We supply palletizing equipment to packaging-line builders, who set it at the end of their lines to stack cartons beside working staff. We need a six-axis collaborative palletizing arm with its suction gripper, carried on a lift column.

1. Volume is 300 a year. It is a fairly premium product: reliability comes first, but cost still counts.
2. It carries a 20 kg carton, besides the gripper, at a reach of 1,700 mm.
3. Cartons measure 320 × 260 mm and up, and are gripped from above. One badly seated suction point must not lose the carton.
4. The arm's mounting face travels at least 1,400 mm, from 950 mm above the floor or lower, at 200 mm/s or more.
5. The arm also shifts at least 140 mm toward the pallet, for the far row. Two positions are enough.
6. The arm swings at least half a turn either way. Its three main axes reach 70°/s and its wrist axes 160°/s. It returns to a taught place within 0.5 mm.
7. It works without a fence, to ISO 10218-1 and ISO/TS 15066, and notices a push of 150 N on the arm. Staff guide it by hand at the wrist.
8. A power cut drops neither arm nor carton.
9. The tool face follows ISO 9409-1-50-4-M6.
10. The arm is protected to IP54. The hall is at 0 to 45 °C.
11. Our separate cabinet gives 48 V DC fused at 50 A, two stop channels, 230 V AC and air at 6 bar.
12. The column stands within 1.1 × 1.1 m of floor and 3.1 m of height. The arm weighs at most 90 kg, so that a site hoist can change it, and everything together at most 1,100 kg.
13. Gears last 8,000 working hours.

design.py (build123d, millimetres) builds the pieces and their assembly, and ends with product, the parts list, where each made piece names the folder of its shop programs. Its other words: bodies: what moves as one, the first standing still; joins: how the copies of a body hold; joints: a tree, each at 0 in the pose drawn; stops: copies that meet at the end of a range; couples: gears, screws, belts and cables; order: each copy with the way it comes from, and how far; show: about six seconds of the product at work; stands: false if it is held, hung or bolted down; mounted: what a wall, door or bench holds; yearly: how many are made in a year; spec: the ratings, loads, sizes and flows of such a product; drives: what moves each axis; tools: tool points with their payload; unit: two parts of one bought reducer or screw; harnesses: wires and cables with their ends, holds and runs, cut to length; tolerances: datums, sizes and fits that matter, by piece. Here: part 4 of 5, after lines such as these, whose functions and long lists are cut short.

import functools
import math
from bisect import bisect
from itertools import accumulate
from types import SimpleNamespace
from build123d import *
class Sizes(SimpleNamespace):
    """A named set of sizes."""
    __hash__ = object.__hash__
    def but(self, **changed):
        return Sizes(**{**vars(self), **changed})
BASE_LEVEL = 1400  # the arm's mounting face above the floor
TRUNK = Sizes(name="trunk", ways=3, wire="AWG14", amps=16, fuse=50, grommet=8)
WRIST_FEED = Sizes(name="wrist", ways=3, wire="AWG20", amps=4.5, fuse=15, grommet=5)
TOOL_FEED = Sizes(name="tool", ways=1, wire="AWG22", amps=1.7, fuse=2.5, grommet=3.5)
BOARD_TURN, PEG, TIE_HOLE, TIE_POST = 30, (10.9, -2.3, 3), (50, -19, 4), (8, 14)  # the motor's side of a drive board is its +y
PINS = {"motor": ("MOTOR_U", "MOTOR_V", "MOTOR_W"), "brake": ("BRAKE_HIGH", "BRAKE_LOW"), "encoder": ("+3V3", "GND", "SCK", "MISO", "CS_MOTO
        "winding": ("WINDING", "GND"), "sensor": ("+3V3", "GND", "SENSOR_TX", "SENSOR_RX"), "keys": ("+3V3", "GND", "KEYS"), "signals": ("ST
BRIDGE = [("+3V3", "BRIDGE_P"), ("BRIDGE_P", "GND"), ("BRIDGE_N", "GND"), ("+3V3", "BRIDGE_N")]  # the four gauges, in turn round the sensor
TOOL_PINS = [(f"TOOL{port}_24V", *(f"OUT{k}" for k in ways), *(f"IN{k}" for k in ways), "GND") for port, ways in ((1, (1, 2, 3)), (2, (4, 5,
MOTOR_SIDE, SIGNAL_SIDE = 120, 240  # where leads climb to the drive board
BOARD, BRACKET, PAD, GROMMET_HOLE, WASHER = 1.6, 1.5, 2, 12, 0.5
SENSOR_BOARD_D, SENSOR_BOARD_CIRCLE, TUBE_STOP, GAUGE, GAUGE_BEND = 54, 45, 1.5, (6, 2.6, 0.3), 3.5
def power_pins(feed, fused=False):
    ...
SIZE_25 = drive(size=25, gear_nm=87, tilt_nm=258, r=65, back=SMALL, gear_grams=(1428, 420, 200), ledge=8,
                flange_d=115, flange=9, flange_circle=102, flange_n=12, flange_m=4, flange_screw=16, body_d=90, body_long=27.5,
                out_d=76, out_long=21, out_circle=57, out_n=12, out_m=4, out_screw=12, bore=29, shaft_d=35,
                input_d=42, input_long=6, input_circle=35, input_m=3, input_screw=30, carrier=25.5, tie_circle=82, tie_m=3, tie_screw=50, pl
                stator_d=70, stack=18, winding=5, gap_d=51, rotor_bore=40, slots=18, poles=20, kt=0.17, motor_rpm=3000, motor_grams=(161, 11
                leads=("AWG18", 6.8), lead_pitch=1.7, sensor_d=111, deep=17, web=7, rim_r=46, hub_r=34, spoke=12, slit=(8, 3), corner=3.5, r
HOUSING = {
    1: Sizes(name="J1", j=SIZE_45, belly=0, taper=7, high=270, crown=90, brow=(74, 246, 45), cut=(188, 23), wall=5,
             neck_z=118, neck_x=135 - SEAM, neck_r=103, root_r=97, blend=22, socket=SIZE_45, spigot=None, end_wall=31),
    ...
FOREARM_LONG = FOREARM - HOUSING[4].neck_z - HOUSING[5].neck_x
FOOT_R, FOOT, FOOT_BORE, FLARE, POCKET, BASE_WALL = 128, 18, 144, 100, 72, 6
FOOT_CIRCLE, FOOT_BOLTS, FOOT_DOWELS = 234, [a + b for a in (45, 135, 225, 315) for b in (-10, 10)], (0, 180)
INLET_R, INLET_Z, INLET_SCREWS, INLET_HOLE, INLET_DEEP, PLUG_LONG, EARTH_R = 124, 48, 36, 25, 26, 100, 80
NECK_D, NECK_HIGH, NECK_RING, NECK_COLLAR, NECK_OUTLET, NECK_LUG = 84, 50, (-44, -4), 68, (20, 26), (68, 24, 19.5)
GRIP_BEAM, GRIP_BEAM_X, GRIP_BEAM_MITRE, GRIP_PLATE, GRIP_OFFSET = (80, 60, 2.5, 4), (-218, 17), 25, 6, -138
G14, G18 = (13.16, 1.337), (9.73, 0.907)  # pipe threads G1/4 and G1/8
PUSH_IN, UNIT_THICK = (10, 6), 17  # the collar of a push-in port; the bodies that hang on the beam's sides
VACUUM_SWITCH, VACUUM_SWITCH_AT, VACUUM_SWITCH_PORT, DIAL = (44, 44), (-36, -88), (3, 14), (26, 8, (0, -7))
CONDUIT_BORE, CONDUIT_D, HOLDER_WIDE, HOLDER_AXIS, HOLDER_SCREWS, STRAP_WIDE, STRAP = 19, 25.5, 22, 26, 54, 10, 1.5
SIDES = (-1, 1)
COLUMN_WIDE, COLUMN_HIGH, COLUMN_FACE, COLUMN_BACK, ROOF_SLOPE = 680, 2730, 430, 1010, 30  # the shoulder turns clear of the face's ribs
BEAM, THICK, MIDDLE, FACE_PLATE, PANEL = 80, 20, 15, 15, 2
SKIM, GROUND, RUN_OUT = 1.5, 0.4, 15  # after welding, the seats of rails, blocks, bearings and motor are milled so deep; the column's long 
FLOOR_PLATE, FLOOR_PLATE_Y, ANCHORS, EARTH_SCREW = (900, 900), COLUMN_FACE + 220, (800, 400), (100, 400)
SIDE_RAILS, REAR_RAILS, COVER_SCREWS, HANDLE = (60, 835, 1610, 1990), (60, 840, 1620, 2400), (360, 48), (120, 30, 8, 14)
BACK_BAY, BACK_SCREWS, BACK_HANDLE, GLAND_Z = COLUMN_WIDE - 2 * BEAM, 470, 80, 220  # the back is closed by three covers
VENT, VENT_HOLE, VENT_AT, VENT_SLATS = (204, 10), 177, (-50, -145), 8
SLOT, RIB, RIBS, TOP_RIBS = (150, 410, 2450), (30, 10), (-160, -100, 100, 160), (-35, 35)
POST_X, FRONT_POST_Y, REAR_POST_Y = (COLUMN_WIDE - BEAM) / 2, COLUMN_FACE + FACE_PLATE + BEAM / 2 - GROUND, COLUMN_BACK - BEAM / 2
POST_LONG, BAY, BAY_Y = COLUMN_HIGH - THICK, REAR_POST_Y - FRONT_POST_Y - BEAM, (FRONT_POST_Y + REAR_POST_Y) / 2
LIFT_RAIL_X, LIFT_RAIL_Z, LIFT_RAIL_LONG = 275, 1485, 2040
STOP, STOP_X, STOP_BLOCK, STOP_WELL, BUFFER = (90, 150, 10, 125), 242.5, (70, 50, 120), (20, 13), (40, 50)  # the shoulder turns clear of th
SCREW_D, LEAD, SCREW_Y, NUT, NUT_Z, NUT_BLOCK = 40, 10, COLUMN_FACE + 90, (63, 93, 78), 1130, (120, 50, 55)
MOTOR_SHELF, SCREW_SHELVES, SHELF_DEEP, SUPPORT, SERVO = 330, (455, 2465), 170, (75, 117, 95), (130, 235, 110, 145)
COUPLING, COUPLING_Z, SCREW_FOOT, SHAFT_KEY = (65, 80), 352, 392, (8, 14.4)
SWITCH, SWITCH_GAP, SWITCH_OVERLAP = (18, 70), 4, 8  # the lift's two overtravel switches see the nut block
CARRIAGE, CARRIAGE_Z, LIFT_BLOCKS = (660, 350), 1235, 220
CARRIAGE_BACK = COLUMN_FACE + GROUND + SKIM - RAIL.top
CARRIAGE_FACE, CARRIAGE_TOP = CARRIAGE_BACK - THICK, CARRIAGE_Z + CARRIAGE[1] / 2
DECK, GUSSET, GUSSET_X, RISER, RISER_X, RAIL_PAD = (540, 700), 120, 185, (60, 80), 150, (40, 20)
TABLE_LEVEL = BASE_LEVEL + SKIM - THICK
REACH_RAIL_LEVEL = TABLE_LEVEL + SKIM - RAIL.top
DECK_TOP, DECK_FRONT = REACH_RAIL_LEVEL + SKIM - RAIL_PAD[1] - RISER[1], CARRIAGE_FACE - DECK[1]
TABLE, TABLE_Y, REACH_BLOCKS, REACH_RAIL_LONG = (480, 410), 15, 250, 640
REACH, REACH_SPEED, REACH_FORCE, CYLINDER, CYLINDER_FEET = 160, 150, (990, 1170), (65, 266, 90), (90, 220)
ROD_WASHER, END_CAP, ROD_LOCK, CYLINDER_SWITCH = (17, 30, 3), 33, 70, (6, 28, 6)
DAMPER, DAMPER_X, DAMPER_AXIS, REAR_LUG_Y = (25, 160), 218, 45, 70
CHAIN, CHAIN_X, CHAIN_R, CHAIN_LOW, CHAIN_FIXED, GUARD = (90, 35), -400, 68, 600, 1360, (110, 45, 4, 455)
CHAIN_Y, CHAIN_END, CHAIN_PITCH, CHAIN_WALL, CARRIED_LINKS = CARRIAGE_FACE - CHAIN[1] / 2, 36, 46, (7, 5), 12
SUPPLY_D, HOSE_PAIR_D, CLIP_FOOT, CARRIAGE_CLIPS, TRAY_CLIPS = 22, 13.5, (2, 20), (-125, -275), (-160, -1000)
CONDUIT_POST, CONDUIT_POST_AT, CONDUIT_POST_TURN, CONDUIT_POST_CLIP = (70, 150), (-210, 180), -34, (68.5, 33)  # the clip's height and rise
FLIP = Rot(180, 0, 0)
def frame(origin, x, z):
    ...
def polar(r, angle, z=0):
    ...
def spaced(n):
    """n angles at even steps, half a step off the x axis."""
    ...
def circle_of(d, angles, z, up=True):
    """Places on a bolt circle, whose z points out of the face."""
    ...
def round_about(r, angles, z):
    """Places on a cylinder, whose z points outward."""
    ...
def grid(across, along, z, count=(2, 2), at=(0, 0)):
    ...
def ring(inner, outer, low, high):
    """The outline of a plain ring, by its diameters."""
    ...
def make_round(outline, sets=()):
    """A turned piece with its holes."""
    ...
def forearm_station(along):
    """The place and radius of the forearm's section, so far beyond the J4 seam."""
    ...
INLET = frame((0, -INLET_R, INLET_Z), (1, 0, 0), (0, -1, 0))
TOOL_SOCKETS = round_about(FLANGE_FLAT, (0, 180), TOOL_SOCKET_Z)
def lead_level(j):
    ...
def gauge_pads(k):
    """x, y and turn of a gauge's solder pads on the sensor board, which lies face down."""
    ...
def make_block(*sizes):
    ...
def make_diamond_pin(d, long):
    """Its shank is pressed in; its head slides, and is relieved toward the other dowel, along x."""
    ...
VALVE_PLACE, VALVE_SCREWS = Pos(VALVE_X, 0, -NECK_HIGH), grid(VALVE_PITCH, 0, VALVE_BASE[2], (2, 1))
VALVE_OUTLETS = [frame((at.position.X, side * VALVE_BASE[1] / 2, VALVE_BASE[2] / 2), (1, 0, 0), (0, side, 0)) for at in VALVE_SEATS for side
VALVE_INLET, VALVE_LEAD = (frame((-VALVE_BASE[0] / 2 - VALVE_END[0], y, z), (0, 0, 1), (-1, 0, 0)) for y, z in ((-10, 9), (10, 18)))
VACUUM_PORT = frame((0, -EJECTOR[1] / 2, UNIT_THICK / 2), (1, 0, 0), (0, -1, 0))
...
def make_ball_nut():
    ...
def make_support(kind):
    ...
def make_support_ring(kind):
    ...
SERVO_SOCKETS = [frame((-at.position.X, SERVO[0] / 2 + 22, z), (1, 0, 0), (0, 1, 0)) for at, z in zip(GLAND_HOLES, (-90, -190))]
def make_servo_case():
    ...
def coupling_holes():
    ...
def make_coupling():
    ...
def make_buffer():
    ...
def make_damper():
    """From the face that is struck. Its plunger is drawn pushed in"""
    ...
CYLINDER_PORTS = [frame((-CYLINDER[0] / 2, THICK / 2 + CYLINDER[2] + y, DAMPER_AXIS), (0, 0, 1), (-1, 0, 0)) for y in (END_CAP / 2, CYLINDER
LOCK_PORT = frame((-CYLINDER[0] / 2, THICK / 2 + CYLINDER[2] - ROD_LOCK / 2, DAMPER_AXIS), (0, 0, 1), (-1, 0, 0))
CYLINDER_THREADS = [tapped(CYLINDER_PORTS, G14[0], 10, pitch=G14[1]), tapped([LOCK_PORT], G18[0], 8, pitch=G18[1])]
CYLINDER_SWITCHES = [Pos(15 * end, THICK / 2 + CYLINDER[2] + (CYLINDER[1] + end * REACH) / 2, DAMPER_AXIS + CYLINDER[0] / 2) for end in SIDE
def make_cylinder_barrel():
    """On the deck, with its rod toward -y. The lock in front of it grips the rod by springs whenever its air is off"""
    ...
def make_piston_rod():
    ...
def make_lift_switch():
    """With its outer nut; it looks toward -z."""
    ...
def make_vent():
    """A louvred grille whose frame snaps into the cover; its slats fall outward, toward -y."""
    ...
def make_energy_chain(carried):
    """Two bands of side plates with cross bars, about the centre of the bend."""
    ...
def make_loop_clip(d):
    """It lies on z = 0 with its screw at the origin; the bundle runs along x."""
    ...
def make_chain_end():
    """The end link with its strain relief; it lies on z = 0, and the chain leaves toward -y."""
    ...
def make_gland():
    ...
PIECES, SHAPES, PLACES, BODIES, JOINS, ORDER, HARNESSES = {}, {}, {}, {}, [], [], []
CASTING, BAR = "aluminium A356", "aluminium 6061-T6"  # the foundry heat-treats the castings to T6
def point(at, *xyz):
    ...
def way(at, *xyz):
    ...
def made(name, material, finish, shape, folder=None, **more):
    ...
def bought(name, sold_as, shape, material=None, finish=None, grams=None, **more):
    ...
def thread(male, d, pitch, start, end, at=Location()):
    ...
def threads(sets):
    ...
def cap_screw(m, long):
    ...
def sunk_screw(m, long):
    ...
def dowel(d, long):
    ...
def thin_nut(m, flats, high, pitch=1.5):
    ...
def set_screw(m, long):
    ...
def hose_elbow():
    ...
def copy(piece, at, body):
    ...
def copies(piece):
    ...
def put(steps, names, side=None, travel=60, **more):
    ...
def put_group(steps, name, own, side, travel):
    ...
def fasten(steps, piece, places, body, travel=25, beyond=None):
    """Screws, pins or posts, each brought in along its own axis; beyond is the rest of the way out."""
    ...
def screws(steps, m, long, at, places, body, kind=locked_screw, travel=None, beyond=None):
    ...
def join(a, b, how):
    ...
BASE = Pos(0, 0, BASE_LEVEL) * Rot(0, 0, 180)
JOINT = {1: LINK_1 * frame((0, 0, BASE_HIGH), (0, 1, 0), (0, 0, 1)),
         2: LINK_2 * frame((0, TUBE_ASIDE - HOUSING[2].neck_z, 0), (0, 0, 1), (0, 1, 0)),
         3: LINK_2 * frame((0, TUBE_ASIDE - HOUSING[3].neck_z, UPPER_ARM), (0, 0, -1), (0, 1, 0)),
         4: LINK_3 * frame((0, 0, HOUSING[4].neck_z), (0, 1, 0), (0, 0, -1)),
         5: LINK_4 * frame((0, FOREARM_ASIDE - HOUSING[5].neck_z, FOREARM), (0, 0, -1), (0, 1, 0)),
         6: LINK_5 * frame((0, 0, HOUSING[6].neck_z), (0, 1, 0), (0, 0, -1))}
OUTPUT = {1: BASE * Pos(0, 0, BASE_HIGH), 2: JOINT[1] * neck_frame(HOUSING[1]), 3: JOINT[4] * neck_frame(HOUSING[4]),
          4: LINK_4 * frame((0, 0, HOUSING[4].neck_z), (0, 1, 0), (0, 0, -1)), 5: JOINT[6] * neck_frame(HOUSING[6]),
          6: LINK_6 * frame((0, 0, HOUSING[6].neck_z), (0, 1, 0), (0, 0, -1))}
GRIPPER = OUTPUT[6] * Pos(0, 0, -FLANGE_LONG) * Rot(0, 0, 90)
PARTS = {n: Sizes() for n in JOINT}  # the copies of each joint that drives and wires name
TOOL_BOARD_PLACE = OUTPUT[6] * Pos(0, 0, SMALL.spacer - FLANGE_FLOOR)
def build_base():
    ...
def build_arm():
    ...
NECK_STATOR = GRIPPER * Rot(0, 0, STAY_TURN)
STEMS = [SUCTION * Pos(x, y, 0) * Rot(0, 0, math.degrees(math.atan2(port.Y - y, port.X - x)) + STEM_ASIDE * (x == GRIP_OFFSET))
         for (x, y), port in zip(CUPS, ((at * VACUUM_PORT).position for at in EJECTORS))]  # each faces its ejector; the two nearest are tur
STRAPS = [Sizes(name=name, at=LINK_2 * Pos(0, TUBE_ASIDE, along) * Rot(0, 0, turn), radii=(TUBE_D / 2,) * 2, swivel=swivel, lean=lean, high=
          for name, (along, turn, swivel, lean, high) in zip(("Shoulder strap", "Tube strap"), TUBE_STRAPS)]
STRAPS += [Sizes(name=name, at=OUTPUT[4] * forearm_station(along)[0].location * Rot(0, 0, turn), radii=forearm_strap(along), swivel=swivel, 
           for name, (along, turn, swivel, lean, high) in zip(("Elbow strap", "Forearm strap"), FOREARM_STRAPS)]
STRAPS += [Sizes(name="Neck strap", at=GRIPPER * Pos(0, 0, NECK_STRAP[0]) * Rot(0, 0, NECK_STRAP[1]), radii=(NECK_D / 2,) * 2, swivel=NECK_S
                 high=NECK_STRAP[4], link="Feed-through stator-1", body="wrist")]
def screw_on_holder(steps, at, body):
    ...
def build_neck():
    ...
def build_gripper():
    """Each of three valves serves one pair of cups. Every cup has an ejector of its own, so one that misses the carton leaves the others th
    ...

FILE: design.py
def strap_on():
    for s in STRAPS:
        sold_as = f"clip for 25 mm conduit on a ball joint, locked at {s.swivel} and {s.lean} degrees, on a hook-and-loop strap, {2 * s.radii[0]:.0f} mm"
        put(ORDER, copy(bought(s.name + " clip", sold_as, lambda s=s: make_strap_clip(s), "PA6", "black plastic", 22), s.at, s.body), way(s.at, 1, 0, 0), 30)
        strap = bought(s.name, sold_as, lambda s=s: make_round(strap_outline(s.radii)), "fabric", "black fabric", 6)
        join(put(ORDER, copy(strap, s.at, s.body), in_place="wound"), s.link, "tie")  # closed by hook and loop


STEEL, FRAME_GREY, YELLOW = "mild steel S235", "#b4b6ad paint", "#c9b81f paint"


def steel(name, at, body, finish=FRAME_GREY):
    shape = (lambda: make_bar(BARS[name])) if name in BARS else (lambda: make_plate(PLATES[name]))
    planned = {"threads": threads(PLATES[name].sets)} if name == "Damper lug" else {}
    return copy(made(name, STEEL, finish, shape, **planned), at, body)


def weld_on(steps, name, at, body, side, to, finish=FRAME_GREY, travel=100):
    """MAG fillet welds"""
    new = put(steps, steel(name, at, body, finish), side, travel)
    for other in to:
        join(new, other, "weld")
    return new


ABOVE, BELOW, FRONT, BEHIND = [0, 0, 1], [0, 0, -1], [0, -1, 0], [0, 1, 0]
ROOF = Pos(0, FRONT_POST_Y + BEAM / 2, COLUMN_HIGH) * Rot(-ROOF_SLOPE, 0, 0)
CHAIN_ENDS = [upright(CHAIN_X, CHAIN_Y + 2 * CHAIN_R + CHAIN[1] / 2, CHAIN_FIXED - 20), upright(CHAIN_X, CARRIAGE_FACE, CARRIAGE_TOP - 20)]
CHAIN_SOLD_AS = "energy chain {} x {}, bend radius {}, pitch {}, with end links".format(*CHAIN, CHAIN_R, CHAIN_PITCH)
COLUMN_EARTH = Pos(0, FLOOR_PLATE_Y, 0) * Pos(*EARTH_SCREW, THICK)
LIFT_PARTS = Sizes()

def build_frame():
    steps, body, start, rafters = [], "column", FRONT_POST_Y + BEAM / 2, []
    floor = put(steps, steel("Floor plate", Pos(0, FLOOR_PLATE_Y, 0), body))
    front = [weld_on(steps, "Front post", Pos(side * POST_X, FRONT_POST_Y, THICK) * Rot(0, 0, -90), body, ABOVE, [floor]) for side in SIDES]
    for name, z in (("Motor shelf", MOTOR_SHELF - SKIM), ("Thrust shelf", SCREW_SHELVES[0] + MIDDLE - THICK + SKIM), ("Screw shelf", SCREW_SHELVES[1] + SKIM)):
        weld_on(steps, name, Pos(0, SCREW_Y, z), body, BEHIND, front)
    rear = [weld_on(steps, "Rear post", Pos(side * POST_X, REAR_POST_Y, THICK) * Rot(0, 0, 90), body, ABOVE, [floor]) for side in SIDES]
    weld_on(steps, "Cross rail", sideways(BEAM / 2 - POST_X, FRONT_POST_Y + 2 * SKIM, COLUMN_HIGH - BEAM / 2), body, BEHIND, front)
    for side, *posts in zip(SIDES, front, rear):
        rails = [weld_on(steps, "Side rail", frame((side * POST_X, start, z), (side, 0, 0), BEHIND), body, [side, 0, 0], posts) for z in SIDE_RAILS]
        rafters.append(weld_on(steps, "Rafter", ROOF * frame((side * POST_X, BEAM / 2 * FALL, -BEAM / 2), ABOVE, BEHIND), body, [side, 0, 0], posts))
        weld_on(steps, "Gable panel", sideways(side * (POST_X - 25) - 1.5, start, SIDE_RAILS[-1] + BEAM / 2), body, [side, 0, 0], [rails[-1], rafters[-1], *posts])
    for z in REAR_RAILS:
        weld_on(steps, "Rear rail", sideways(BEAM / 2 - POST_X, REAR_POST_Y, z), body, BEHIND, rafters if z == REAR_RAILS[-1] else rear)
    weld_on(steps, "Top strip", Pos(0, FRONT_POST_Y, COLUMN_HIGH), body, ABOVE, front)
    weld_on(steps, "Chain tray", CHAIN_ENDS[0] * Pos(0, 0, -6), body, [-1, 0, 0], front[:1])
    return steps


def build_lift_drive():
    p, steps, spin = LIFT_PARTS, [], "lift screw"
    unit = f"ball screw and nut {SCREW_D} x {LEAD}, thread 1970 long, keyed end, 52.9 kN"
    p.screw, p.nut = put(steps, [copy(bought("Lift screw", unit, make_ball_screw, "bearing steel", "bright steel", 18500), Pos(0, SCREW_Y, SCREW_FOOT), spin),
                                 copy(bought("Lift nut", unit, make_ball_nut, "bearing steel", "bright steel", 1650), Pos(0, SCREW_Y, NUT_Z), "carriage")])
    put(steps, copy(made("Nut block", BAR, "aluminium", make_nut_block), Pos(0, SCREW_Y, NUT_Z), "carriage"), ABOVE, 1400)
    screws(steps, 8, 30, Pos(0, SCREW_Y, NUT_Z), circle_of(NUT[2], NUT_SCREWS, -14, False), "carriage")

    def support(order, kind, z, side):
        sold_as, at = f"flanged screw support bearing unit 30, {kind} end", Pos(0, SCREW_Y, z + MIDDLE)
        parts = put(order, [copy(bought(f"Screw support, {kind}", sold_as, lambda: make_support(kind), "steel", "blackened steel", 36 * sum(SUPPORT_HIGH[kind])), at, "column"),
                            copy(bought(f"Support ring, {kind}", sold_as, lambda: make_support_ring(kind), "bearing steel", "bright steel", 7 * sum(SUPPORT_HIGH[kind])), at, spin)], side, 120)
        join(parts[1], p.screw, "press")
        return at

    seats = [support(steps, "fixed", SCREW_SHELVES[0], BELOW)]
    coupling = Pos(0, SCREW_Y, COUPLING_Z)
    put(steps, copy(bought("Lift coupling", "disc coupling 65 x 80, bores 24 with keyways, 60 N m", make_coupling, "aluminium", "aluminium", 620, threads=threads(coupling_holes())), coupling, spin), BELOW)
    ORDER.append({"group": "lift screw", "steps": steps})
    put(ORDER, "@lift screw", path=[[0, 0, 125], [0, -300, 0]])
    seats.append(support(ORDER, "floating", SCREW_SHELVES[1], ABOVE))
    for at in seats:
        screws(ORDER, 10, 30, at, circle_of(SUPPORT[2], spaced(4), 18), "column", travel=50, beyond=[0, -300, 0])
    motor, at = "AC servo motor 130 mm, 2 kW, 9.55 N m, 2000 rpm, 230 V, absolute encoder, holding brake 12 N m", Pos(0, SCREW_Y, MOTOR_SHELF)
    p.case, p.shaft = put(ORDER, [copy(bought("Lift motor", motor, make_servo_case, "aluminium and steel", "black paint", 10500), at, "column"),
                                  copy(bought("Lift motor shaft", motor, lambda: make_keyed_shaft([(0, -60), (12, -60), (12, 55, 1), (0, 55)], 24), "steel", "bright steel", 420), at, spin)],
                          path=[[0, 0, -60], [0, 250, 0], [0, 0, 150], [0, 350, 0]])
    for q in circle_of(SERVO[3], spaced(4), -12, False):
        screws(ORDER, 8, 25, at, [q], "column", beyond=[0, math.copysign(600, q.position.Y), 0])
    fasten(ORDER, set_screw(6, 16), [coupling * q * Pos(0, 0, SHAFT_KEY[1] + 16 - COUPLING[0] / 2) for q in coupling_holes()[0].places], spin)


def fit_rail(name, long, at, blocks, fixed, moving):
    sold_as = f"profile rail and two carriages 30, long flanged, {long} long, 47.3 kN"
    block = bought(f"{name} block", sold_as, make_rail_block, "bearing steel", "ground steel", 1440, threads=threads(rail_block_holes()))
    put(ORDER, copy(bought(f"{name} rail", sold_as, lambda: make_rail(long), "bearing steel", "ground steel", round(4.47 * long)), at, fixed), way(at))
    screws(ORDER, 8, 25, at, rail_screws(long), fixed)
    put(ORDER, [copy(block, at * Pos(x, 0, 0), moving) for x in blocks], way(at, -1, 0, 0), long / 2 + max(blocks) + 70)


def fit_chain_end(at, body):
    put(ORDER, copy(bought("Chain end", CHAIN_SOLD_AS, make_chain_end, "PA6", "black plastic", 50), at, body), ABOVE)
    screws(ORDER, 6, 10, at, chain_screws(4), body)


def hang_chain():
    """It is threaded up through its guard and snapped on to its end links."""
    runs = [bought(f"Energy chain, {run} run", CHAIN_SOLD_AS, lambda carried=run == "carried": make_energy_chain(carried), "PA6", "black plastic", grams)
            for run, grams in (("hanging", 970), ("carried", 460))]
    put(ORDER, [copy(run, sideways(CHAIN_X, CHAIN_Y + CHAIN_R, CHAIN_LOW), body) for run, body in zip(runs, ("column", "carriage"))], in_place="threaded")


def fit_clips(name, d, places, body):
    fasten(ORDER, bought(name, f"loop clip for {d} mm, M5", lambda: make_loop_clip(d), "PA6", "black plastic", 3), places, body)
    screws(ORDER, 5, 8, Pos(), [at * Pos(0, 0, CLIP_FOOT[0]) for at in places], body)


def build_column():
    body, steps = "column", []
    put_group(ORDER, "frame", build_frame(), None, 0)
    build_lift_drive()
    face = put(steps, steel("Face plate", FACE_PLACE, body, YELLOW))
    for name, z, row in (("Face rib", THICK, RIBS), ("Top rib", SLOT[2], TOP_RIBS)):
        for x in row:
            weld_on(steps, name, Pos(x, COLUMN_FACE - RIB[1] / 2, z), body, FRONT, [face], YELLOW)
    put_group(ORDER, "face", steps, FRONT, 100)
    screws(ORDER, 8, 25, FACE_PLACE, FACE_HOLES, body, sunk_screw)
    for at in LIFT_RAILS:
        fit_rail("Lift", LIFT_RAIL_LONG, at, [CARRIAGE_Z - LIFT_RAIL_Z + end * LIFT_BLOCKS / 2 for end in SIDES], body, "carriage")
    for at in LOWER_STOPS:
        put(ORDER, steel("Stop bracket", at, body), FRONT)
        screws(ORDER, 10, 20, at, STOP_SCREWS, body)
    for at in STOP_BLOCKS:
        put(ORDER, steel("Stop block", at, body), FRONT)
        screws(ORDER, 12, 70, at, [p * Pos(0, 0, -STOP_WELL[1]) for p in STOP_BLOCK_SCREWS], body)
    buffer = bought("Lift buffer", "rubber buffer {} x {} with an M10 stud".format(*BUFFER), make_buffer, "rubber", "black rubber", 90, threads=[thread(True, 10, 1.5, 0, -10)])
    fasten(ORDER, buffer, [at * STOP_BUFFER for at in STOPS], body)
    LIFT_PARTS.earth = screws(ORDER, 6, 10, COLUMN_EARTH, [Pos()], body, cap_screw)[0]
    fit_chain_end(CHAIN_ENDS[0], body)
    fit_clips("Supply clip", SUPPLY_D, [CHAIN_ENDS[0] * Pos(0, 0, -6) * at for at in SUPPLY_CLIPS], body)


CYLINDER_PLACE, CONDUIT_POST_PLACE = Pos(0, 0, DECK_TOP), Pos(*CONDUIT_POST_AT, TABLE_LEVEL + THICK) * Rot(0, 0, CONDUIT_POST_TURN) * sideways(0, 0, 0, -1)
CYLINDER_ELBOWS = [CYLINDER_PLACE * at * Rot(0, 0, lean) for at, lean in zip(CYLINDER_PORTS, (70, 0))]
LOCK_ELBOW = CYLINDER_PLACE * LOCK_PORT * Rot(0, 0, 50)


def build_carriage():
    body, steps, level = "carriage", [], DECK_TOP + DAMPER_AXIS
    place = upright(0, CARRIAGE_BACK, CARRIAGE_Z)
    put(ORDER, copy(made("Nut shim", "stainless steel 304", "stainless steel", lambda: make_plate(PLATES["Nut shim"])), place, body), FRONT)
    back = put(steps, steel("Carriage plate", place, body))
    deck = weld_on(steps, "Deck", Pos(0, 0, DECK_TOP - MIDDLE), body, FRONT, [back])
    risers = [weld_on(steps, "Riser", frame((side * RISER_X, DECK_FRONT + 6, DECK_TOP + RISER[1] / 2), ABOVE, BEHIND), body, FRONT, [deck, back], travel=DECK[1]) for side in SIDES]
    weld_on(steps, "Riser end", upright(0, DECK_FRONT + 6, DECK_TOP), body, FRONT, [deck, *risers])
    for side, riser in zip(SIDES, risers):
        weld_on(steps, "Rail pad", frame((side * RISER_X, DECK_FRONT + 6, DECK_TOP + RISER[1] + RAIL_PAD[1] / 2), ABOVE, BEHIND), body, ABOVE, [riser])
        weld_on(steps, "Gusset", sideways(side * GUSSET_X - MIDDLE / 2, CARRIAGE_FACE, DECK_TOP - MIDDLE), body, BELOW, [deck, back], travel=200)
        for y in (DECK_FRONT + THICK + 10, REAR_LUG_Y + THICK / 2):
            weld_on(steps, "Damper lug", upright(side * DAMPER_X, y, level), body, ABOVE, [deck])
    weld_on(steps, "Chain guard", Pos(CHAIN_X, CARRIAGE_FACE - GUARD[1], CARRIAGE_TOP - 40 - GUARD[3]), body, FRONT, [back])
    put_group(ORDER, "carriage", steps, FRONT, 100)
    for side in SIDES:
        screws(ORDER, 10, 30, place, [at for at in LIFT_BLOCK_SCREWS if side * at.position.X > 0], body, travel=100, beyond=[side * 300, 0, 0])
    screws(ORDER, 10, 35, place, NUT_BLOCK_SCREWS, body)
    fit_chain_end(CHAIN_ENDS[1], body)
    hang_chain()
    fit_clips("Hose clip", HOSE_PAIR_D, [place * HOSE_CLIP], body)
    fit_clips("Supply clip", SUPPLY_D, [place * CARRIAGE_CLIP], body)
    for side in SIDES:
        middle = DECK_FRONT + 6 + REACH_RAIL_LONG / 2
        fit_rail("Reach", REACH_RAIL_LONG, frame((side * RISER_X, middle, REACH_RAIL_LEVEL), BEHIND, ABOVE), [TABLE_Y - middle + end * REACH_BLOCKS / 2 for end in SIDES], body, "base")
    cylinder = f"air cylinder 50 x {REACH} with side lugs, spring-applied rod lock of 1400 N and two 24 V end switches, ports G1/4, 6 bar"
    switch = bought("Cylinder switch", cylinder, lambda: make_block(*CYLINDER_SWITCH), "PA6", "black plastic", 5)
    LIFT_PARTS.barrel, LIFT_PARTS.rod, *_ = put(ORDER, [
        copy(bought("Reach cylinder", cylinder, make_cylinder_barrel, "aluminium", "aluminium", 2600, threads=threads(CYLINDER_THREADS)), CYLINDER_PLACE, body),
        copy(bought("Piston rod", cylinder, make_piston_rod, "steel", "chrome", 870, threads=[thread(True, 16, 1.5, 0, -32)]), frame((0, THICK / 2 + ROD_WASHER[2], level), (1, 0, 0), BEHIND), "base"),
        *(copy(switch, CYLINDER_PLACE * at, body) for at in CYLINDER_SWITCHES)], ABOVE, 200)
    screws(ORDER, 8, 20, CYLINDER_PLACE * Pos(0, 0, 6 - MIDDLE), CYLINDER_SCREWS, body, travel=200)
    fasten(ORDER, bought("Rod washer", "ISO7089 M16", lambda: make_round(ring(*ROD_WASHER[:2], 0, ROD_WASHER[2]))), [upright(0, THICK / 2 + ROD_WASHER[2], level)], "base", 40)
    damper = bought("Reach damper", f"shock absorber M{DAMPER[0]} x 1.5 with stop cap", make_damper, "steel", "blackened steel", 420, threads=[thread(True, DAMPER[0], 1.5, 22, DAMPER[1])])
    tips = [frame((side * DAMPER_X, y, level), (1, 0, 0), out) for side in SIDES for y, out in ((THICK / 2, BEHIND), (-THICK / 2 - REACH, FRONT))]
    fasten(ORDER, damper, tips[::2], body, 80, [0, 0, 200])
    fasten(ORDER, damper, tips[1::2], body, 180)
    fasten(ORDER, thin_nut(DAMPER[0], 30, 8), [upright(side * DAMPER_X, y, level) for side in SIDES for y in (DECK_FRONT + 10, REAR_LUG_Y - THICK / 2)], body, 60, [0, 0, 200])
    throttle = bought("Exhaust throttle", "one-way flow control elbow G1/4 for 6 mm tube, meter-out", lambda: make_push_in_elbow(G14, 16, True), "brass", "#1c2f6b plastic", 25,
                      threads=[thread(True, *G14, 0, -6)])
    fasten(ORDER, throttle, CYLINDER_ELBOWS, body, 10)
    LIFT_PARTS.elbow = fasten(ORDER, hose_elbow(), [LOCK_ELBOW], body, 10)[0]
    steps = []
    table = put(steps, steel("Arm table", Pos(0, 0, TABLE_LEVEL), "base"))
    weld_on(steps, "Yoke", upright(0, THICK / 2, level), "base", BELOW, [table])
    weld_on(steps, "Conduit post", CONDUIT_POST_PLACE, "base", ABOVE, [table])
    ORDER.append({"group": "table", "steps": steps})
    put(ORDER, "@table", path=[[0, -30, 0], [0, 0, 200]])
    fasten(ORDER, thin_nut(16, 24, 8), [upright(0, -THICK / 2, level)], "base")
    screws(ORDER, 10, 30, Pos(0, 0, TABLE_LEVEL), REACH_BLOCK_SCREWS, "base")
    diamond = bought("Diamond pin", "diamond locating pin 8 x 20, hardened", lambda: make_diamond_pin(8, 20), "steel", "ground steel", 7)
    for pin, at in zip((dowel(8, 20), diamond), circle_of(FOOT_CIRCLE, FOOT_DOWELS, BASE_LEVEL - 11)):
        join(put(ORDER, copy(pin, at, "base"), ABOVE, 25), table, "press")
    LIFT_PARTS.clip = screw_on_holder(ORDER, CONDUIT_POST_PLACE * POST_CLIP, "base")


def hang_cover(name, at, handles, screw_places, travel=8, glands=()):
    body, steps = "column", []
    sheet = put(steps, steel(name, at, body))
    for handle in fasten(steps, made("Cover handle", STEEL, FRAME_GREY, make_handle), [at * q for q in handles], body):
        join(handle, sheet, "weld")
    if glands:
        gland = bought("Cable gland", "cable gland M20 x 1.5 for 6 to 10 mm", make_gland, "PA6", "black plastic", 12, threads=[thread(True, 20, 1.5, 0, -10)])
        fasten(steps, gland, [at * q for q in glands], body)
        fasten(steps, thin_nut(20, 26, 5), [at * q * Pos(0, 0, -PANEL) * FLIP for q in glands], body)
    put_group(ORDER, sheet.lower().replace("-", " "), steps, way(at), travel)
    screws(ORDER, 5, 8, at, screw_places, body)


def close_column():
    body, guard = "column", []
    put(guard, steel("Screw guard", GUARD_PLACE, body, "black paint"))
    switch = bought("Lift switch", "inductive switch M{} x 1 x {}, range 8 on all metals, 24 V, normally closed, M12 plug".format(*SWITCH), make_lift_switch, "brass", "nickel", 60,
                    threads=[thread(True, SWITCH[0], 1, 0, -SWITCH_REACH)])
    fasten(guard, switch, [GUARD_PLACE * q for q in SWITCH_HOLES], body, 60)
    fasten(guard, thin_nut(SWITCH[0], 24, 4, 1), [GUARD_PLACE * q * Pos(0, 0, -PANEL) * FLIP for q in SWITCH_HOLES], body, 60)
    ORDER.append({"group": "screw guard", "steps": guard})
    put(ORDER, "@screw guard", path=[[0, 60, 0], [0, 0, COLUMN_HIGH]])
    screws(ORDER, 5, 8, GUARD_PLACE, GUARD_HOLES, body, travel=450)
    put(ORDER, steel("Roof panel", ROOF, body), way(ROOF))
    screws(ORDER, 5, 8, ROOF, ROOF_HOLES, body)
    for name, glands, low, high in zip(("Back panel", "Back cover", "Back cover"), (GLAND_HOLES, (), ()), REAR_RAILS, REAR_RAILS[1:]):
        at = frame((0, COLUMN_BACK, (low + high) / 2), (-1, 0, 0), BEHIND)
        hang_cover(name, at, [Pos(0, BACK_HANDLE, PANEL)], cover_screws(low, high, BACK_SCREWS), 60, glands)
    for side in SIDES:
        for name, low, high in zip(("Lower cover", "Vent cover" if side < 0 else "Lower cover", "Upper cover"), SIDE_RAILS, SIDE_RAILS[1:]):
            hang_cover(name, sideways(side * COLUMN_WIDE / 2, BAY_Y, (low + high) / 2, side), grid(0, high - low - 140, PANEL, (1, 2)), cover_screws(low, high))
    vent = bought("Vent grille", f"snap-in cabinet vent grille {VENT[0]} x {VENT[0]}, cut-out {VENT_HOLE}", make_vent, "ABS", "#e4e4df plastic", 190)
    join(fasten(ORDER, vent, [PLACES["Vent cover"][0] * Pos(*VENT_AT, PANEL)], body, 12)[0], "Vent cover-1", "snap")


build_column()
build_carriage()
put_group(ORDER, "base", build_base(), ABOVE, 30)
screws(ORDER, 10, 35, BASE, circle_of(FOOT_CIRCLE, FOOT_BOLTS, FOOT), "base")
build_arm()
build_neck()
build_gripper()
strap_on()
close_column()


# ================================================================ wiring
# The controller stands in a cabinet of its own, with the emergency stop, the 48 V supply, the lift's servo amplifier and the reach slide's valves.
# +48V, 48 A without end and 62 A for seconds, fused at 50 A in the cabinet: J2 and J3 together at lasting torque and top speed take 32 + 15 A.
# A chopper with a 1.2 ohm resistor in the cabinet burns the braking energy from 51 V; each drive clamps what is left from 56 V.
# The rail runs on 2 x 6 mm2 a pole to the base socket, and on 3 x AWG14 from drive board to drive board as far as J3. Behind a 15 A fuse on J3's board,
# 3 x AWG20 feed J4 to J6; behind 2.5 A on J6's, AWG22 feeds the tool board. Each board feeds its motor's three phases (27 A in J1 and J2, 13.5 A in J3,
# 6.8 A in J4 and J5, 3.3 A in J6, all without end), and reads a thermistor in the winding and one at the bridge.
# AUX_48V, behind 1 A on each drive board: its two regulators, and the brake, which lifts at 0.42, 0.29 or 0.17 A and is held at half of that.
# +12V, 0.6 A, made on each drive board: the gate drivers of bridge and brake. +3V3, 0.6 A, made on each drive board: controller, encoder, torque sensor, and the keys on J6.
# +24V, 3 A, made on the tool board: two tool sockets, each behind a resettable fuse of 1.5 A, and the lamp ring.
# STO1 and STO2, 24 V from the stop circuit with a return of their own, reach an optocoupler each on every drive. Either one alone, and without the
# drive's controller, turns off the bridge and both of the brake's switches, and the brake's springs hold the joint.
# 230 V, 9 A: the lift's motor, with its 24 V brake in the same cable; its encoder has a second cable. 24 V: the lift's two overtravel switches,
# the reach cylinder's two end switches and, behind 1 A and through conduit and feed-through, the gripper's three valves (0.04 A each) and vacuum switch.
# Air, 6 bar: the six ejectors (90 l/min), reach cylinder and rod lock. Lift motor, column and arm each have an earth wire of their own.
FREE_LENGTHS = {
    "J1 motor": [110], "J1 brake": [90], "J1 encoder": [55], "J1 winding": [130], "J1 gauge 1": [60], "J1 gauge 2": [60], "J1 gauge 3": [60], "J1 gauge 4": [60],
    "J2 motor": [110], "J2 brake": [90], "J2 encoder": [55], "J2 winding": [130], "J2 gauge 1": [60], "J2 gauge 2": [60], "J2 gauge 3": [60], "J2 gauge 4": [60],
    "J3 motor": [100], "J3 brake": [85], "J3 encoder": [55], "J3 winding": [115], "J3 gauge 1": [40], "J3 gauge 2": [38], "J3 gauge 3": [40], "J3 gauge 4": [38],
    "J4 motor": [115], "J4 brake": [80], "J4 encoder": [50], "J4 winding": [105], "J4 gauge 1": [28], "J4 gauge 2": [28], "J4 gauge 3": [28], "J4 gauge 4": [28],
    "J5 motor": [115], "J5 brake": [80], "J5 encoder": [50], "J5 winding": [105], "J5 gauge 1": [28], "J5 gauge 2": [28], "J5 gauge 3": [28], "J5 gauge 4": [28],
    "J6 motor": [115], "J6 brake": [80], "J6 encoder": [50], "J6 winding": [105], "J6 gauge 1": [23], "J6 gauge 2": [22], "J6 gauge 3": [23], "J6 gauge 4": [22],
    "Base bus": [105, 240, 52, 50, 55, 264, 23], "Shoulder bus": [58, 44, 175, 52, 50, 55, 264, 23], "Upper arm bus": [58, 44, 970, 58, 44],
    "Elbow bus": [50, 50, 55, 200, 23, 165, 41, 66], "Forearm bus": [44, 39, 39, 170, 23, 790, 41, 66], "Wrist bus": [44, 39, 39, 170, 23, 150, 41, 56],
    "Tool bus": [42, 39, 39, 160, 23, 65, 65], "Tool socket 1": [32], "Tool socket 2": [32], "Lift motor": [370, 322], "Lift encoder": [390, 322],
    "Column earth": [210], "Supply": [970, 842, 370, 1708, 175, 450, 155, 150, 305, 360, 200, 118, 210, 420, 1566, 393, 1316, 460, 958, 84, 95], "Keys": [82],
    "Lift switches": [245, 305, 305, 305, 305, 830, 560, 325], "Air hose": [470], "Valve cable": [310], "Vacuum cable": [125], "Sense hose": [105],
    "Valve hose 1": [120], "Valve hose 2": [145], "Valve hose 3": [120], "Valve hose 4": [110], "Valve hose 5": [150], "Valve hose 6": [115],
    "Cup hose 1": [72], "Cup hose 2": [72], "Cup hose 3": [122], "Cup hose 4": [122], "Cup hose 5": [72], "Cup hose 6": [72],
}
COLOURS = ("red", "black", "white", "blue", "yellow", "green", "orange", "violet")
BUS_COLOURS = {"+48V": "red", "GND": "black", "STO1": "orange", "STO_RETURN": "blue", "STO2": "violet", "CANH": "yellow", "CANL": "green"}


def harness(name, after, ends, runs, holds=None, **contents):
    """Each run gets its free lengths from the table, in turn."""
    lengths, laid = iter(FREE_LENGTHS.get(name, ())), []
    for run in runs:
        run = run if isinstance(run, dict) else {"via": run}
        via = [step for stop in run["via"][:-1] for step in ([stop, next(lengths, 0)] if isinstance(stop, str) else [stop])]
        laid.append({**run, "via": via + run["via"][-1:]})
    HARNESSES.append({"name": name, **({"after": after} if after else {}), "ends": ends, "holds": holds or {}, "runs": laid, **contents})


def wires(nets, start, end, size, amps):
    return [[net, f"{start}.{k}", f"{end}.{k}", f"{size} PTFE {colour}", amps] for k, (net, colour) in enumerate(zip(nets, COLOURS), 1)]


def end_at(on, by, at, **more):
    """An end whose wires leave along the z of its place, side by side along its y."""
    return {"on": on, "by": by, "at": point(at), "out": way(at), "row": way(at, 0, 1, 0), **more}


def drive_socket(n, name, **more):
    return {"board": PARTS[n].board, "ref": f"J{[*HOUSING[n].j.back.sockets, 'motor'].index(name) + 1}", **more}


def over_socket(n, name, high, outward=0):
    x, y, _ = HOUSING[n].j.back.sockets[name]
    return in_joint(n, math.hypot(x, y) + outward, math.degrees(math.atan2(y, x)) + BOARD_TURN, HOUSING[n].j.board + high)


def in_joint(n, r, angle, z):
    return point(JOINT[n], *polar(r, angle, z))


def wire_joint(n):
    """The leads of a joint's motor, brake, encoder and strain gauges."""
    j, p, at = HOUSING[n].j, PARTS[n], JOINT[n]
    b, side = j.back, lambda r, angle, z: at * round_about(r, (angle,), z)[0]
    large, climb = b.name == "large", max(b.board_flat, b.deck_d / 2) + 3
    top = [in_joint(n, climb + 9, MOTOR_SIDE, j.board - 6)] if large else [in_joint(n, climb, MOTOR_SIDE, j.board), in_joint(n, climb - 1, MOTOR_SIDE, j.board + 20), in_joint(n, climb - 5, MOTOR_SIDE, j.board + 25)]
    contact = {"amps": 8.5} if j is SIZE_25 else {}  # the Micro-Fit terminal for AWG18
    harness(f"J{n} motor", p.board, {"coil": end_at(p.windings, "lead", side(j.stator_d / 2 - 2.5, MOTOR_SIDE, lead_level(j)), pitch=j.lead_pitch), "drive": drive_socket(n, "motor", fitted_in_place=True, **contact)},
            [["coil", in_joint(n, j.plate_d / 2 + 4, MOTOR_SIDE, j.plate_seat), in_joint(n, j.plate_d / 2 + 4, MOTOR_SIDE, j.plate_back + 3), *top, "drive"]],
            wires=wires(PINS["motor"], "coil", "drive", *j.leads))
    harness(f"J{n} brake", p.board, {"coil": end_at(p.brake, "lead", side(b.brake_d / 2, SIGNAL_SIDE - 18, j.plate_back + b.brake_high / 3), pitch=1), "drive": drive_socket(n, "brake")},
            [["coil", in_joint(n, climb + 2, SIGNAL_SIDE - 18, j.deck - 10), in_joint(n, climb + 2, SIGNAL_SIDE - 18, j.board + 9), over_socket(n, "brake", 16, 4), "drive"]],
            wires=wires(PINS["brake"], "coil", "drive", "AWG26", round(48 / b.brake_ohms, 2)))
    harness(f"J{n} encoder", p.board, {"reader": end_at(p.reader, "JST SH 6", side(b.cage_bore / 2 - 2, SIGNAL_SIDE, j.deck - BOARD - 1.5)), "drive": drive_socket(n, "encoder")},
            [["reader", in_joint(n, climb - 3, SIGNAL_SIDE, j.deck - 4), in_joint(n, climb, SIGNAL_SIDE, j.board + 7), over_socket(n, "encoder", 14, 4), "drive"]],
            wires=wires(PINS["encoder"], "reader", "drive", "AWG30", 0.05))
    harness(f"J{n} winding", p.board, {"thermistor": end_at(p.windings, "lead", side(j.stator_d / 2 - 2.5, SIGNAL_SIDE, lead_level(j)), pitch=1), "drive": drive_socket(n, "winding", fitted_in_place=True)},
            [["thermistor", in_joint(n, j.plate_d / 2 + 3, SIGNAL_SIDE, j.plate_seat), in_joint(n, j.plate_d / 2 + 3, SIGNAL_SIDE + 3, j.plate_back),
              in_joint(n, climb + 2, SIGNAL_SIDE + 19, j.deck), in_joint(n, climb + 2, SIGNAL_SIDE + 20, j.board + 9), over_socket(n, "winding", 14, 4), "drive"]],
            wires=wires(PINS["winding"], "thermistor", "drive", "AWG30", 0.001))
    for k, (gauge, place, nets) in enumerate(zip(p.gauges, p.gauge_places, BRIDGE)):
        pads = p.sensor_place * Pos(*gauge_pads(k)[:2], BOARD + 5)
        harness(f"J{n} gauge {k + 1}", f"@J{n} sensor board", {"gauge": end_at(gauge, "lead", place * Pos(1.5, 0, GAUGE[2]), pitch=1), "pads": {"board": p.sensor_board, "ref": f"J{k + 2}"}},
                [["gauge", point(place, j.web / 2 + 4, 0, 3), point(Pos((pads.position + (place * Pos(j.web / 2 + 10, 0, 3)).position) / 2)), "pads"]], wires=wires(nets, "gauge", "pads", "AWG32", 0.002))


def bus_sockets(n, side, **more):
    return {f"power{n}": drive_socket(n, side, keyed=f"a label {side.upper()}", **more), f"signals{n}": drive_socket(n, f"{side} signals", keyed=f"a label {side.upper()}", **more)}


def bore_side(n):
    """From the drive board through the cable tube, with the torque sensor's leads. A grommet grips the wires at each end of the tube, so no twist reaches a plug."""
    j, p = HOUSING[n].j, PARTS[n]
    high = {TRUNK: 38, WRIST_FEED: 27, TOOL_FEED: 22}[j.back.bore_feed]
    over_grommet = point(JOINT[n], 0, 0, j.bracket + 8)
    return Sizes(power=f"power{n}", signals=(f"signals{n}", 1), fused=j.back.bore_feed is not j.back.neck_feed, way=["front"],
                 ends={**bus_sockets(n, "bore", fitted_in_place=True), "torque": drive_socket(n, "sensor", fitted_in_place=True), "sensor": {"board": p.sensor_board, "ref": "J1"}},
                 holds={"grommet": {"by": p.grommet, "at": point(JOINT[n], 0, 0, j.bracket + BOARD / 2), "along": way(JOINT[n])},
                        "front": {"by": p.front_grommet, "at": point(p.sensor_place, 0, 0, BOARD / 2), "along": way(JOINT[n])}},
                 runs=[[f"power{n}", over_socket(n, "bore", high, -12), over_grommet, "grommet"],
                       *([end, over_socket(n, socket, j.back.spacer + 13, -10), over_grommet, "grommet"] for end, socket in ((f"signals{n}", "bore signals"), ("torque", "sensor"))),
                       ["grommet", point(OUTPUT[n], 0, 0, j.seat), "front"], ["front", point(p.sensor_place, 3, 3, 8), "sensor"]],
                 wires=wires(PINS["sensor"], "torque", "sensor", "AWG30 flex", 0.02))


def neck_side(n, **plugged):
    """From the drive board past a tie, over the board's edge and out through the neck."""
    h, j, p = HOUSING[n], HOUSING[n].j, PARTS[n]
    b, outside = j.back, j.plate_d / 2 + 6
    edge, post = b.board_d / 2 + b.m - 0.8, b.post_circle / 2
    if b.name == "large":
        tie = {"tie": p.tie_post, "at": point(JOINT[n], b.board_flat + 4.2, TIE_HOLE[1], j.board + TIE_POST[1] - 3), "along": way(JOINT[n])}
        arches, onward = ([over_socket(n, "neck", 38, 10)], [over_socket(n, "neck signals", 24, 6)]), []
    else:
        tie = {"tie": p.cap_posts[2], "at": in_joint(n, post + 5.2, -55, j.bracket + 7), "along": way(JOINT[n])}
        arches = ([over_socket(n, "neck", 24), in_joint(n, post - 1.5, -36, j.bracket + 19)], [over_socket(n, "neck signals", 20), in_joint(n, post + 3, -47, j.bracket + 17)])
        onward = [in_joint(n, edge + 0.5, -52, j.board), in_joint(n, edge - 1, -45, j.deck)]
    return Sizes(power=f"power{n}", signals=(f"signals{n}", 1), fused=False, wires=[], ends=bus_sockets(n, "neck", **plugged), holds={f"tie{n}": tie | plugged},
                 way=[f"tie{n}", *onward, in_joint(n, outside, -28, j.plate_back), in_joint(n, outside + 18, 0, h.neck_z)],
                 runs=[[end, *arch, f"tie{n}"] for end, arch in zip((f"power{n}", f"signals{n}"), arches)])

def bus_section(name, after, feed, first, second, between=()):
    """Joins two sides pin by pin, in fine-stranded wire: loose where it twists, in braid where it lies in a link.
    CANH and CANL are twisted together, a turn in 20 mm, into a pair of 120 ohm without a jacket."""
    power = [[f"{source}>{net}" if source != net else net, f"{first.power}.{pin}", f"{second.power}.{pin}", f"{feed.wire} flex PTFE {BUS_COLOURS[net]}", feed.amps]
             for pin, (source, net) in enumerate(zip(power_pins(feed, first.fused), power_pins(feed)), 1)]
    (start, here), (end, there) = first.signals, second.signals
    signals = [[net, f"{start}.{here + k}", f"{end}.{there + k}", f"AWG26 flex PTFE {'twisted ' if 'CAN' in net else ''}{BUS_COLOURS[net]}", 0.06] for k, net in enumerate(PINS["signals"])]
    link = [{"via": [*first.way, *between, *second.way[::-1]], "cover": "braid"}] if second.way else []
    harness(name, after, first.ends | second.ends, [*first.runs, *link, *second.runs], first.holds | second.holds, wires=power + signals + first.wires + second.wires)


def wire_arm():
    for n in JOINT:
        wire_joint(n)
    lug = BASE * Pos(*polar(EARTH_R, 225, 10))
    inlet = Sizes(power="inlet", signals=("inlet", 7), fused=False, way=["inlet", point(BASE, 0, -30, 90)], holds={}, runs=[["inlet", point(BASE, -25, -50, 35), "earth"]],
                  ends={"inlet": end_at("Base socket-1", "lead", BASE * INLET * Pos(0, 0, -INLET_DEEP) * FLIP, pitch=2),
                        "earth": {"on": PARTS[1].earth, "by": "ring M4", "at": point(lug), "out": way(BASE, *polar(1, 45)), "row": ABOVE}},
                  wires=[["PE", "inlet.12", "earth.1", "AWG12 flex PTFE green-yellow"]])
    spare = lambda turn: [point(TOOL_BOARD_PLACE, *polar(12, turn + angle, 15)) for angle in (0, 70, 140)]  # lets the flange be plugged in before it goes on
    tool = Sizes(power="power", signals=("signals", 1), way=[], holds={}, wires=[], runs=[["front", *spare(-70), "power"], ["front", *spare(110), "signals"]],
                 ends={"power": {"board": "Tool board-1", "ref": "J1"}, "signals": {"board": "Tool board-1", "ref": "J4"}})
    bus_section("Base bus", PARTS[1].last, TRUNK, inlet, bore_side(1))
    bus_section("Shoulder bus", PARTS[2].last, TRUNK, neck_side(1, after="@J2"), bore_side(2))
    bus_section("Upper arm bus", "@J3", TRUNK, neck_side(2), neck_side(3), [in_joint(n, 220, 0, HOUSING[n].neck_z) for n in (2, 3)])
    bus_section("Elbow bus", PARTS[3].last, WRIST_FEED, bore_side(3), neck_side(4, after="@J4"))
    bus_section("Forearm bus", PARTS[4].last, WRIST_FEED, bore_side(4), neck_side(5, after="@J5"), [point(OUTPUT[4] * forearm_station(along)[0].location) for along in (100, 250, 400, FOREARM_LONG)])
    bus_section("Wrist bus", PARTS[5].last, WRIST_FEED, bore_side(5), neck_side(6, after="@J6"))
    bus_section("Tool bus", PARTS[6].last, TOOL_FEED, bore_side(6), tool)
    harness("Keys", PARTS[6].last, {"keys": {"board": "Key board-1", "ref": "J1"}, "drive": drive_socket(6, "keys")}, [["keys", over_socket(6, "keys", 22), "drive"]],
            wires=wires(PINS["keys"], "keys", "drive", "AWG30", 0.01))
    for k, (place, nets) in enumerate(zip(TOOL_SOCKETS, TOOL_PINS), 1):
        tail = OUTPUT[6] * place * Pos(0, 0, -8) * FLIP
        harness(f"Tool socket {k}", "Tool board-1", {"socket": end_at(f"Tool socket-{k}", "lead", tail, pitch=0.9), "board": {"board": "Tool board-1", "ref": f"J{k + 1}", "fitted_in_place": True}},
                [["socket", point(tail, 8, 0, 8), point(tail, 17, 0, 14), "board"]], wires=wires(nets, "socket", "board", "AWG26", 1.5))


def hose(start, end):
    return {"kind": "blue PU hose 6x4", "d": 6, "from": start, "to": end}


def elbow_end(elbow, at):
    return end_at(elbow, "fitting", at * frame((20, 0, 14), (0, 0, 1), (1, 0, 0)))


def push_in_end(unit, at, by="fitting"):
    return end_at(unit, by, at * Pos(0, 0, PUSH_IN[1]))


VALVE_CORES, VACUUM_CORES = ("VALVE_0V", "VALVE1", "VALVE2", "VALVE3"), ("SWITCH_24V", "SWITCH_0V", "VACUUM")


def gripper_cable(nets, d, start, end, first_pin=1):
    cores = [[net, str(first_pin + k), str(k + 1), colour, 0.12] for k, (net, colour) in enumerate(zip(nets, COLOURS))]
    return {"kind": f"{len(nets)}x0.14 robot cable", "d": d, "from": start, "to": end, "cores": cores}


def wire_gripper():
    valves, switch, on = GRIPPER * VALVE_PLACE, GRIPPER * VACUUM_SWITCH_PLACE, lambda *xyz: point(GRIPPER, *xyz)
    rotor = lambda by, angle, deep: end_at("Feed-through rotor-1", by, GRIPPER * round_about(NECK_OUTLET[0] / 2, (angle,), -NECK_HIGH - deep)[0])
    floor, beyond = 9 - NECK_HIGH - GRIP_BEAM[0], GRIP_BEAM_X[0] - 35
    harness("Air hose", None, {"rotor": rotor("fitting", 0, 19), "valves": push_in_end("Valve base-1", valves * VALVE_INLET)},
            [["rotor", on(45, 0, -95), on(0, 0, floor), on(GRIP_BEAM_X[0], 0, floor), on(beyond, -5, -80), "valves"]], cables=[hose("rotor", "valves")])
    harness("Valve cable", None, {"rotor": rotor("lead", 180, 14), "valves": push_in_end("Valve base-1", valves * VALVE_LEAD, "lead")},
            [["rotor", on(GRIP_BEAM_X[0], 8, -75), on(beyond, 10, -55), "valves"]], cables=[gripper_cable(VALVE_CORES, 3.9, "rotor", "valves")])
    lead = end_at("Vacuum switch-1", "lead", switch * frame((VACUUM_SWITCH[0] / 2, 0, UNIT_THICK / 2), (0, 0, 1), (1, 0, 0)))
    harness("Vacuum cable", None, {"rotor": rotor("lead", -10, 10), "switch": lead}, [["rotor", on(48, -22, -72), "switch"]], cables=[gripper_cable(VACUUM_CORES, 3.5, "rotor", "switch")])
    for k, (outlet, at, stem) in enumerate(zip(VALVE_OUTLETS, (GRIPPER * q for q in EJECTORS), STEMS), 1):
        ejector = f"Vacuum ejector-{k}"
        harness(f"Valve hose {k}", None, {"valve": push_in_end("Valve base-1", valves * outlet), "ejector": push_in_end(ejector, at * ejector_port("air"))},
                [["valve", point(at * ejector_port("air"), 0, 25, 32), "ejector"]], cables=[hose("valve", "ejector")])
        harness(f"Cup hose {k}", None, {"ejector": push_in_end(ejector, at * VACUUM_PORT) | {"after": "@gripper beam"}, "cup": end_at(f"Hose fitting-{k}", "fitting", stem * STEM_PORT_PLACE * Pos(0, 0, 16))},
                [["ejector", "cup"]], cables=[hose("ejector", "cup")])
    sense = GRIPPER * EJECTORS[-2] * ejector_port("sense")
    harness("Sense hose", None, {"ejector": push_in_end(f"Vacuum ejector-{len(EJECTORS) - 1}", sense), "switch": push_in_end("Vacuum switch-1", switch * Pos(*VACUUM_SWITCH_PORT, UNIT_THICK))},
            [["ejector", point(sense, 19, 0, 42), "switch"]], cables=[hose("ejector", "switch")])


def outside(x, lifted=12):
    """Where a cable leaves for the controller."""
    return {"by": "open", "at": [x, COLUMN_BACK + 250, THICK + lifted], "out": FRONT}


def loop_hold(clip, d):
    piece, number = clip.split("-")
    at = PLACES[piece][int(number) - 1]
    return {"by": clip, "at": point(at, 0, CLIP_FOOT[1], d / 2 + CLIP_FOOT[0]), "along": way(at, 1, 0, 0)}


def switch_cable(net, end, first_pin, d):
    cores = [[name, str(first_pin + k), str(k + 1), colour, 0.02] for k, (name, colour) in enumerate((("SWITCH_24V", "brown"), ("SWITCH_0V", "blue"), (net, "black")))]
    return {"kind": f"3x{0.14 if d < 4 else 0.34} chain cable", "d": d, "from": "cabinet", "to": end, "cores": cores}


def wire_lift_switches():
    tails = {end: GUARD_PLACE * at * Pos(0, 0, SWITCH[1] - SWITCH_REACH) for end, at in zip(("low", "high"), SWITCH_HOLES)}
    taped = {f"tape{k}": {"by": "tape", "on": "Screw guard-1", "at": point(GUARD_PLACE, -40, z, PANEL + 2.6), "along": BELOW} for k, z in enumerate(range(560, -700, -300), 1)}
    gland = {"by": "Cable gland-3", "at": point(PLACES["Cable gland"][2], 0, 0, 14), "along": BEHIND}
    harness("Lift switches", "@back panel 1", {**{end: end_at(f"Lift switch-{k}", "M12 3", at, fitted_in_place=True) for k, (end, at) in enumerate(tails.items(), 1)}, "cabinet": outside(gland["at"][0] - 20)},
            [["high", *taped, "gland"], ["low", "gland"], ["gland", "cabinet"]], {**taped, "gland": gland}, cables=[switch_cable("LIFT_LOW", "low", 1, 5), switch_cable("LIFT_HIGH", "high", 4, 5)])


def wire_column():
    power = [("U", "black", 9), ("V", "brown", 9), ("W", "grey", 9), ("PE", "green-yellow", 0), ("LIFT_BRAKE", "red", 0.8), ("LIFT_BRAKE_0V", "blue", 0.8)]
    signal = [("ENC_5V", "red", 0.2), ("ENC_0V", "black", 0.2), ("ENC_A", "white", 0.02), ("ENC_B", "blue", 0.02)]
    for k, (name, plug, kind, cores) in enumerate((("Lift motor", "M23 6", "6x1.0 screened cable", power), ("Lift encoder", "M17 4", "4x0.5 screened cable", signal))):
        socket, gland = Pos(0, SCREW_Y, MOTOR_SHELF) * SERVO_SOCKETS[k], PLACES["Cable gland"][k]
        harness(name, "@back panel 1", {"motor": end_at(LIFT_PARTS.case, plug, socket, fitted_in_place=True), "cabinet": outside(socket.position.X)}, [["motor", "gland", "cabinet"]],
                {"gland": {"by": f"Cable gland-{k + 1}", "at": point(gland, 0, 0, 14), "along": BEHIND}},
                cables=[{"kind": kind, "d": 9.6 - k, "from": "motor", "to": "cabinet", "cores": [[net, str(pin), str(pin), *more] for pin, (net, *more) in enumerate(cores, 1)]}])
    lug = {"on": LIFT_PARTS.earth, "by": "ring M6", "at": point(COLUMN_EARTH), "out": BEHIND, "row": ABOVE}
    harness("Column earth", None, {"lug": lug, "cabinet": outside(EARTH_SCREW[0])}, [["lug", "cabinet"]], wires=[["PE", "lug.1", "cabinet.1", "4 mm2 green-yellow"]])


SHOULDER_LOOP = [[-450, -30, 1500], [-450, -270, 1340], [-190, -290, 1370], [-140, -130, 1610]]
ELBOW_LOOP = [[-800, -260, 1950], [-940, -450, 1910], [-1100, -380, 1770], [-1010, -160, 1810]]
WRIST_LOOP = [[-1220, -260, 1840], [-1290, -340, 1700], [-1320, -240, 1560], [-1330, -60, 1560]]
ALONG_TUBE, ALONG_FOREARM = [-420, -130, 1940], [-960, 80, 1900]


def wire_supply():
    """From the cabinet up the tray and through the chain, to the arm's base, the reach cylinder and, in the conduit, the gripper."""
    by_face = lambda x, behind, z: [x, COLUMN_FACE + behind, z]
    fixed, moving = (point(at, 0, 0, CHAIN[1] / 2) for at in CHAIN_ENDS)
    clips = [(LIFT_PARTS.clip, CONDUIT_POST_PLACE * POST_CLIP * Pos(HOLDER_AXIS, 0, 0)), *((f"{s.name} clip-1", s.at * strap_ring(s)) for s in STRAPS)]
    holds = {"fixed": {"by": "Chain end-1", "at": fixed, "along": BELOW}, "moving": {"by": "Chain end-2", "at": moving, "along": BELOW},
             **{f"tray{k}": loop_hold(f"Supply clip-{k}", SUPPLY_D) for k in (1, 2)}, "carriage": loop_hold("Supply clip-3", SUPPLY_D), "hoses": loop_hold("Hose clip-1", HOSE_PAIR_D),
             **{f"clip{k}": {"by": clip, "at": point(at), "along": way(at)} for k, (clip, at) in enumerate(clips, 1)}}
    tail = frame((0, CYLINDER_SWITCH[1] / 2, CYLINDER_SWITCH[2] / 2), ABOVE, BEHIND)
    holds["barrel"] = {"by": "tape", "on": LIFT_PARTS.barrel, "at": point(CYLINDER_PLACE * CYLINDER_SWITCHES[0], 0, 130, 1.6), "along": FRONT}
    ends = {"cabinet": outside(CHAIN_X, 30), "arm": end_at("Base socket-1", "M40 10", BASE * INLET * Pos(0, 0, PLUG_LONG), drawn="Base plug-1"),
            **{name: push_in_end("Feed-through stator-1", NECK_STATOR * NECK_PORTS[name], by) for name, by in (("air", "fitting"), ("signals", "lead"))},
            **{f"port{k}": elbow_end(f"Exhaust throttle-{k}", at) for k, at in enumerate(CYLINDER_ELBOWS, 1)}, "lock": elbow_end(LIFT_PARTS.elbow, LOCK_ELBOW),
            **{f"switch{k}": end_at(f"Cylinder switch-{k}", "lead", CYLINDER_PLACE * at * tail) for k, at in enumerate(CYLINDER_SWITCHES, 1)}}
    beside = lambda k, far: point(clips[k - 1][1], 0, 0, far)
    power = [[net, f"cabinet.{pin}", f"arm.{pin}", f"6 mm2 flex {BUS_COLOURS[net]}", TRUNK.ways * TRUNK.amps / 2] for pin, net in enumerate(("+48V", "+48V", "GND", "GND"), 1)]
    harness("Supply", None, ends, [
        {"via": ["cabinet", by_face(CHAIN_X, 320, 70), by_face(CHAIN_X, 110, 150), "tray2", "tray1", by_face(CHAIN_X, 140, 1340), by_face(CHAIN_X, 105, 1415), "fixed"], "cover": "braid"},
        {"via": ["fixed", [CHAIN_X, fixed[1], CHAIN_LOW], [CHAIN_X, CHAIN_Y + CHAIN_R, CHAIN_LOW - CHAIN_R], [CHAIN_X, CHAIN_Y, CHAIN_LOW], "moving"], "chain": True},
        ["moving", by_face(-362, -77, 1447), "carriage"],
        {"via": ["carriage", by_face(-190, -75, 1470), by_face(-70, -85, 1505), "arm"], "cover": "braid"},
        ["carriage", "hoses", by_face(-65, -75, 1365), "port2"],
        ["hoses", by_face(-80, -90, 1375), by_face(-60, -160, 1335), "port1"],
        ["hoses", by_face(-80, -90, 1370), by_face(-70, -200, 1345), "lock"],
        ["hoses", by_face(-60, -80, 1385), by_face(-20, -100, 1335), "barrel", "switch1"],
        ["hoses", by_face(-40, -70, 1395), by_face(10, -75, 1340), "switch2"],
        ["carriage", by_face(-190, -80, 1460), by_face(-110, -130, 1470), beside(1, -70), "clip1"],
        # The three loops follow J1 to J5 through their whole ranges
        {"via": ["clip1", beside(1, 60), *SHOULDER_LOOP, beside(2, -60), "clip2", beside(2, 40), ALONG_TUBE, beside(3, -40), "clip3", beside(3, 60), *ELBOW_LOOP, beside(4, 60), "clip4",
                 beside(4, -40), ALONG_FOREARM, beside(5, 40), "clip5", beside(5, -60), *WRIST_LOOP, beside(6, 60), "clip6"], "cover": f"conduit {CONDUIT_BORE}"},
        ["clip6", "air"], ["clip6", "signals"]], holds,
        wires=[*power, ["PE", "cabinet.5", "arm.5", "6 mm2 flex green-yellow"]],
        cables=[{"kind": "5x0.25 screened robot cable with a twisted pair of 120 ohm", "d": 6.5, "from": "cabinet", "to": "arm",
                 "cores": [[net, str(pin), str(pin), BUS_COLOURS[net], 0.06] for pin, net in enumerate(PINS["signals"], 6)]},
                switch_cable("REACH_OUT", "switch1", 11, 3), switch_cable("REACH_IN", "switch2", 14, 3), gripper_cable(VALVE_CORES + VACUUM_CORES, 4.7, "cabinet", "signals", 17),
                *(hose("cabinet", end) for end in ("port1", "port2", "lock", "air"))])


wire_arm()
wire_gripper()
wire_column()
wire_lift_switches()
wire_supply()

if __name__ == "__main__":
    assembly = Compound(children=[
        *copies("Floor plate"),  # Floor plate
        *copies("Front post"),  # Front post
        *copies("Motor shelf"),  # Motor shelf
        *copies("Thrust shelf"),  # Thrust shelf
        *copies("Screw shelf"),  # Screw shelf
        *copies("Rear post"),  # Rear post
        *copies("Cross rail"),  # Cross rail
        *copies("Side rail"),  # Side rail
        *copies("Rafter"),  # Rafter
        *copies("Rear rail"),  # Rear rail
        *copies("Gable panel"),  # Gable panel
        *copies("Top strip"),  # Top strip
        *copies("Chain tray"),  # Chain tray
        *copies("Lift screw"),  # Lift screw
        *copies("Lift nut"),  # Lift nut
        *copies("Nut block"),  # Nut block
        *copies("Cap screw M8x30, thread lock"),  # Cap screw M8x30, thread lock
        *copies("Screw support, fixed"),  # Screw support, fixed
        *copies("Support ring, fixed"),  # Support ring, fixed
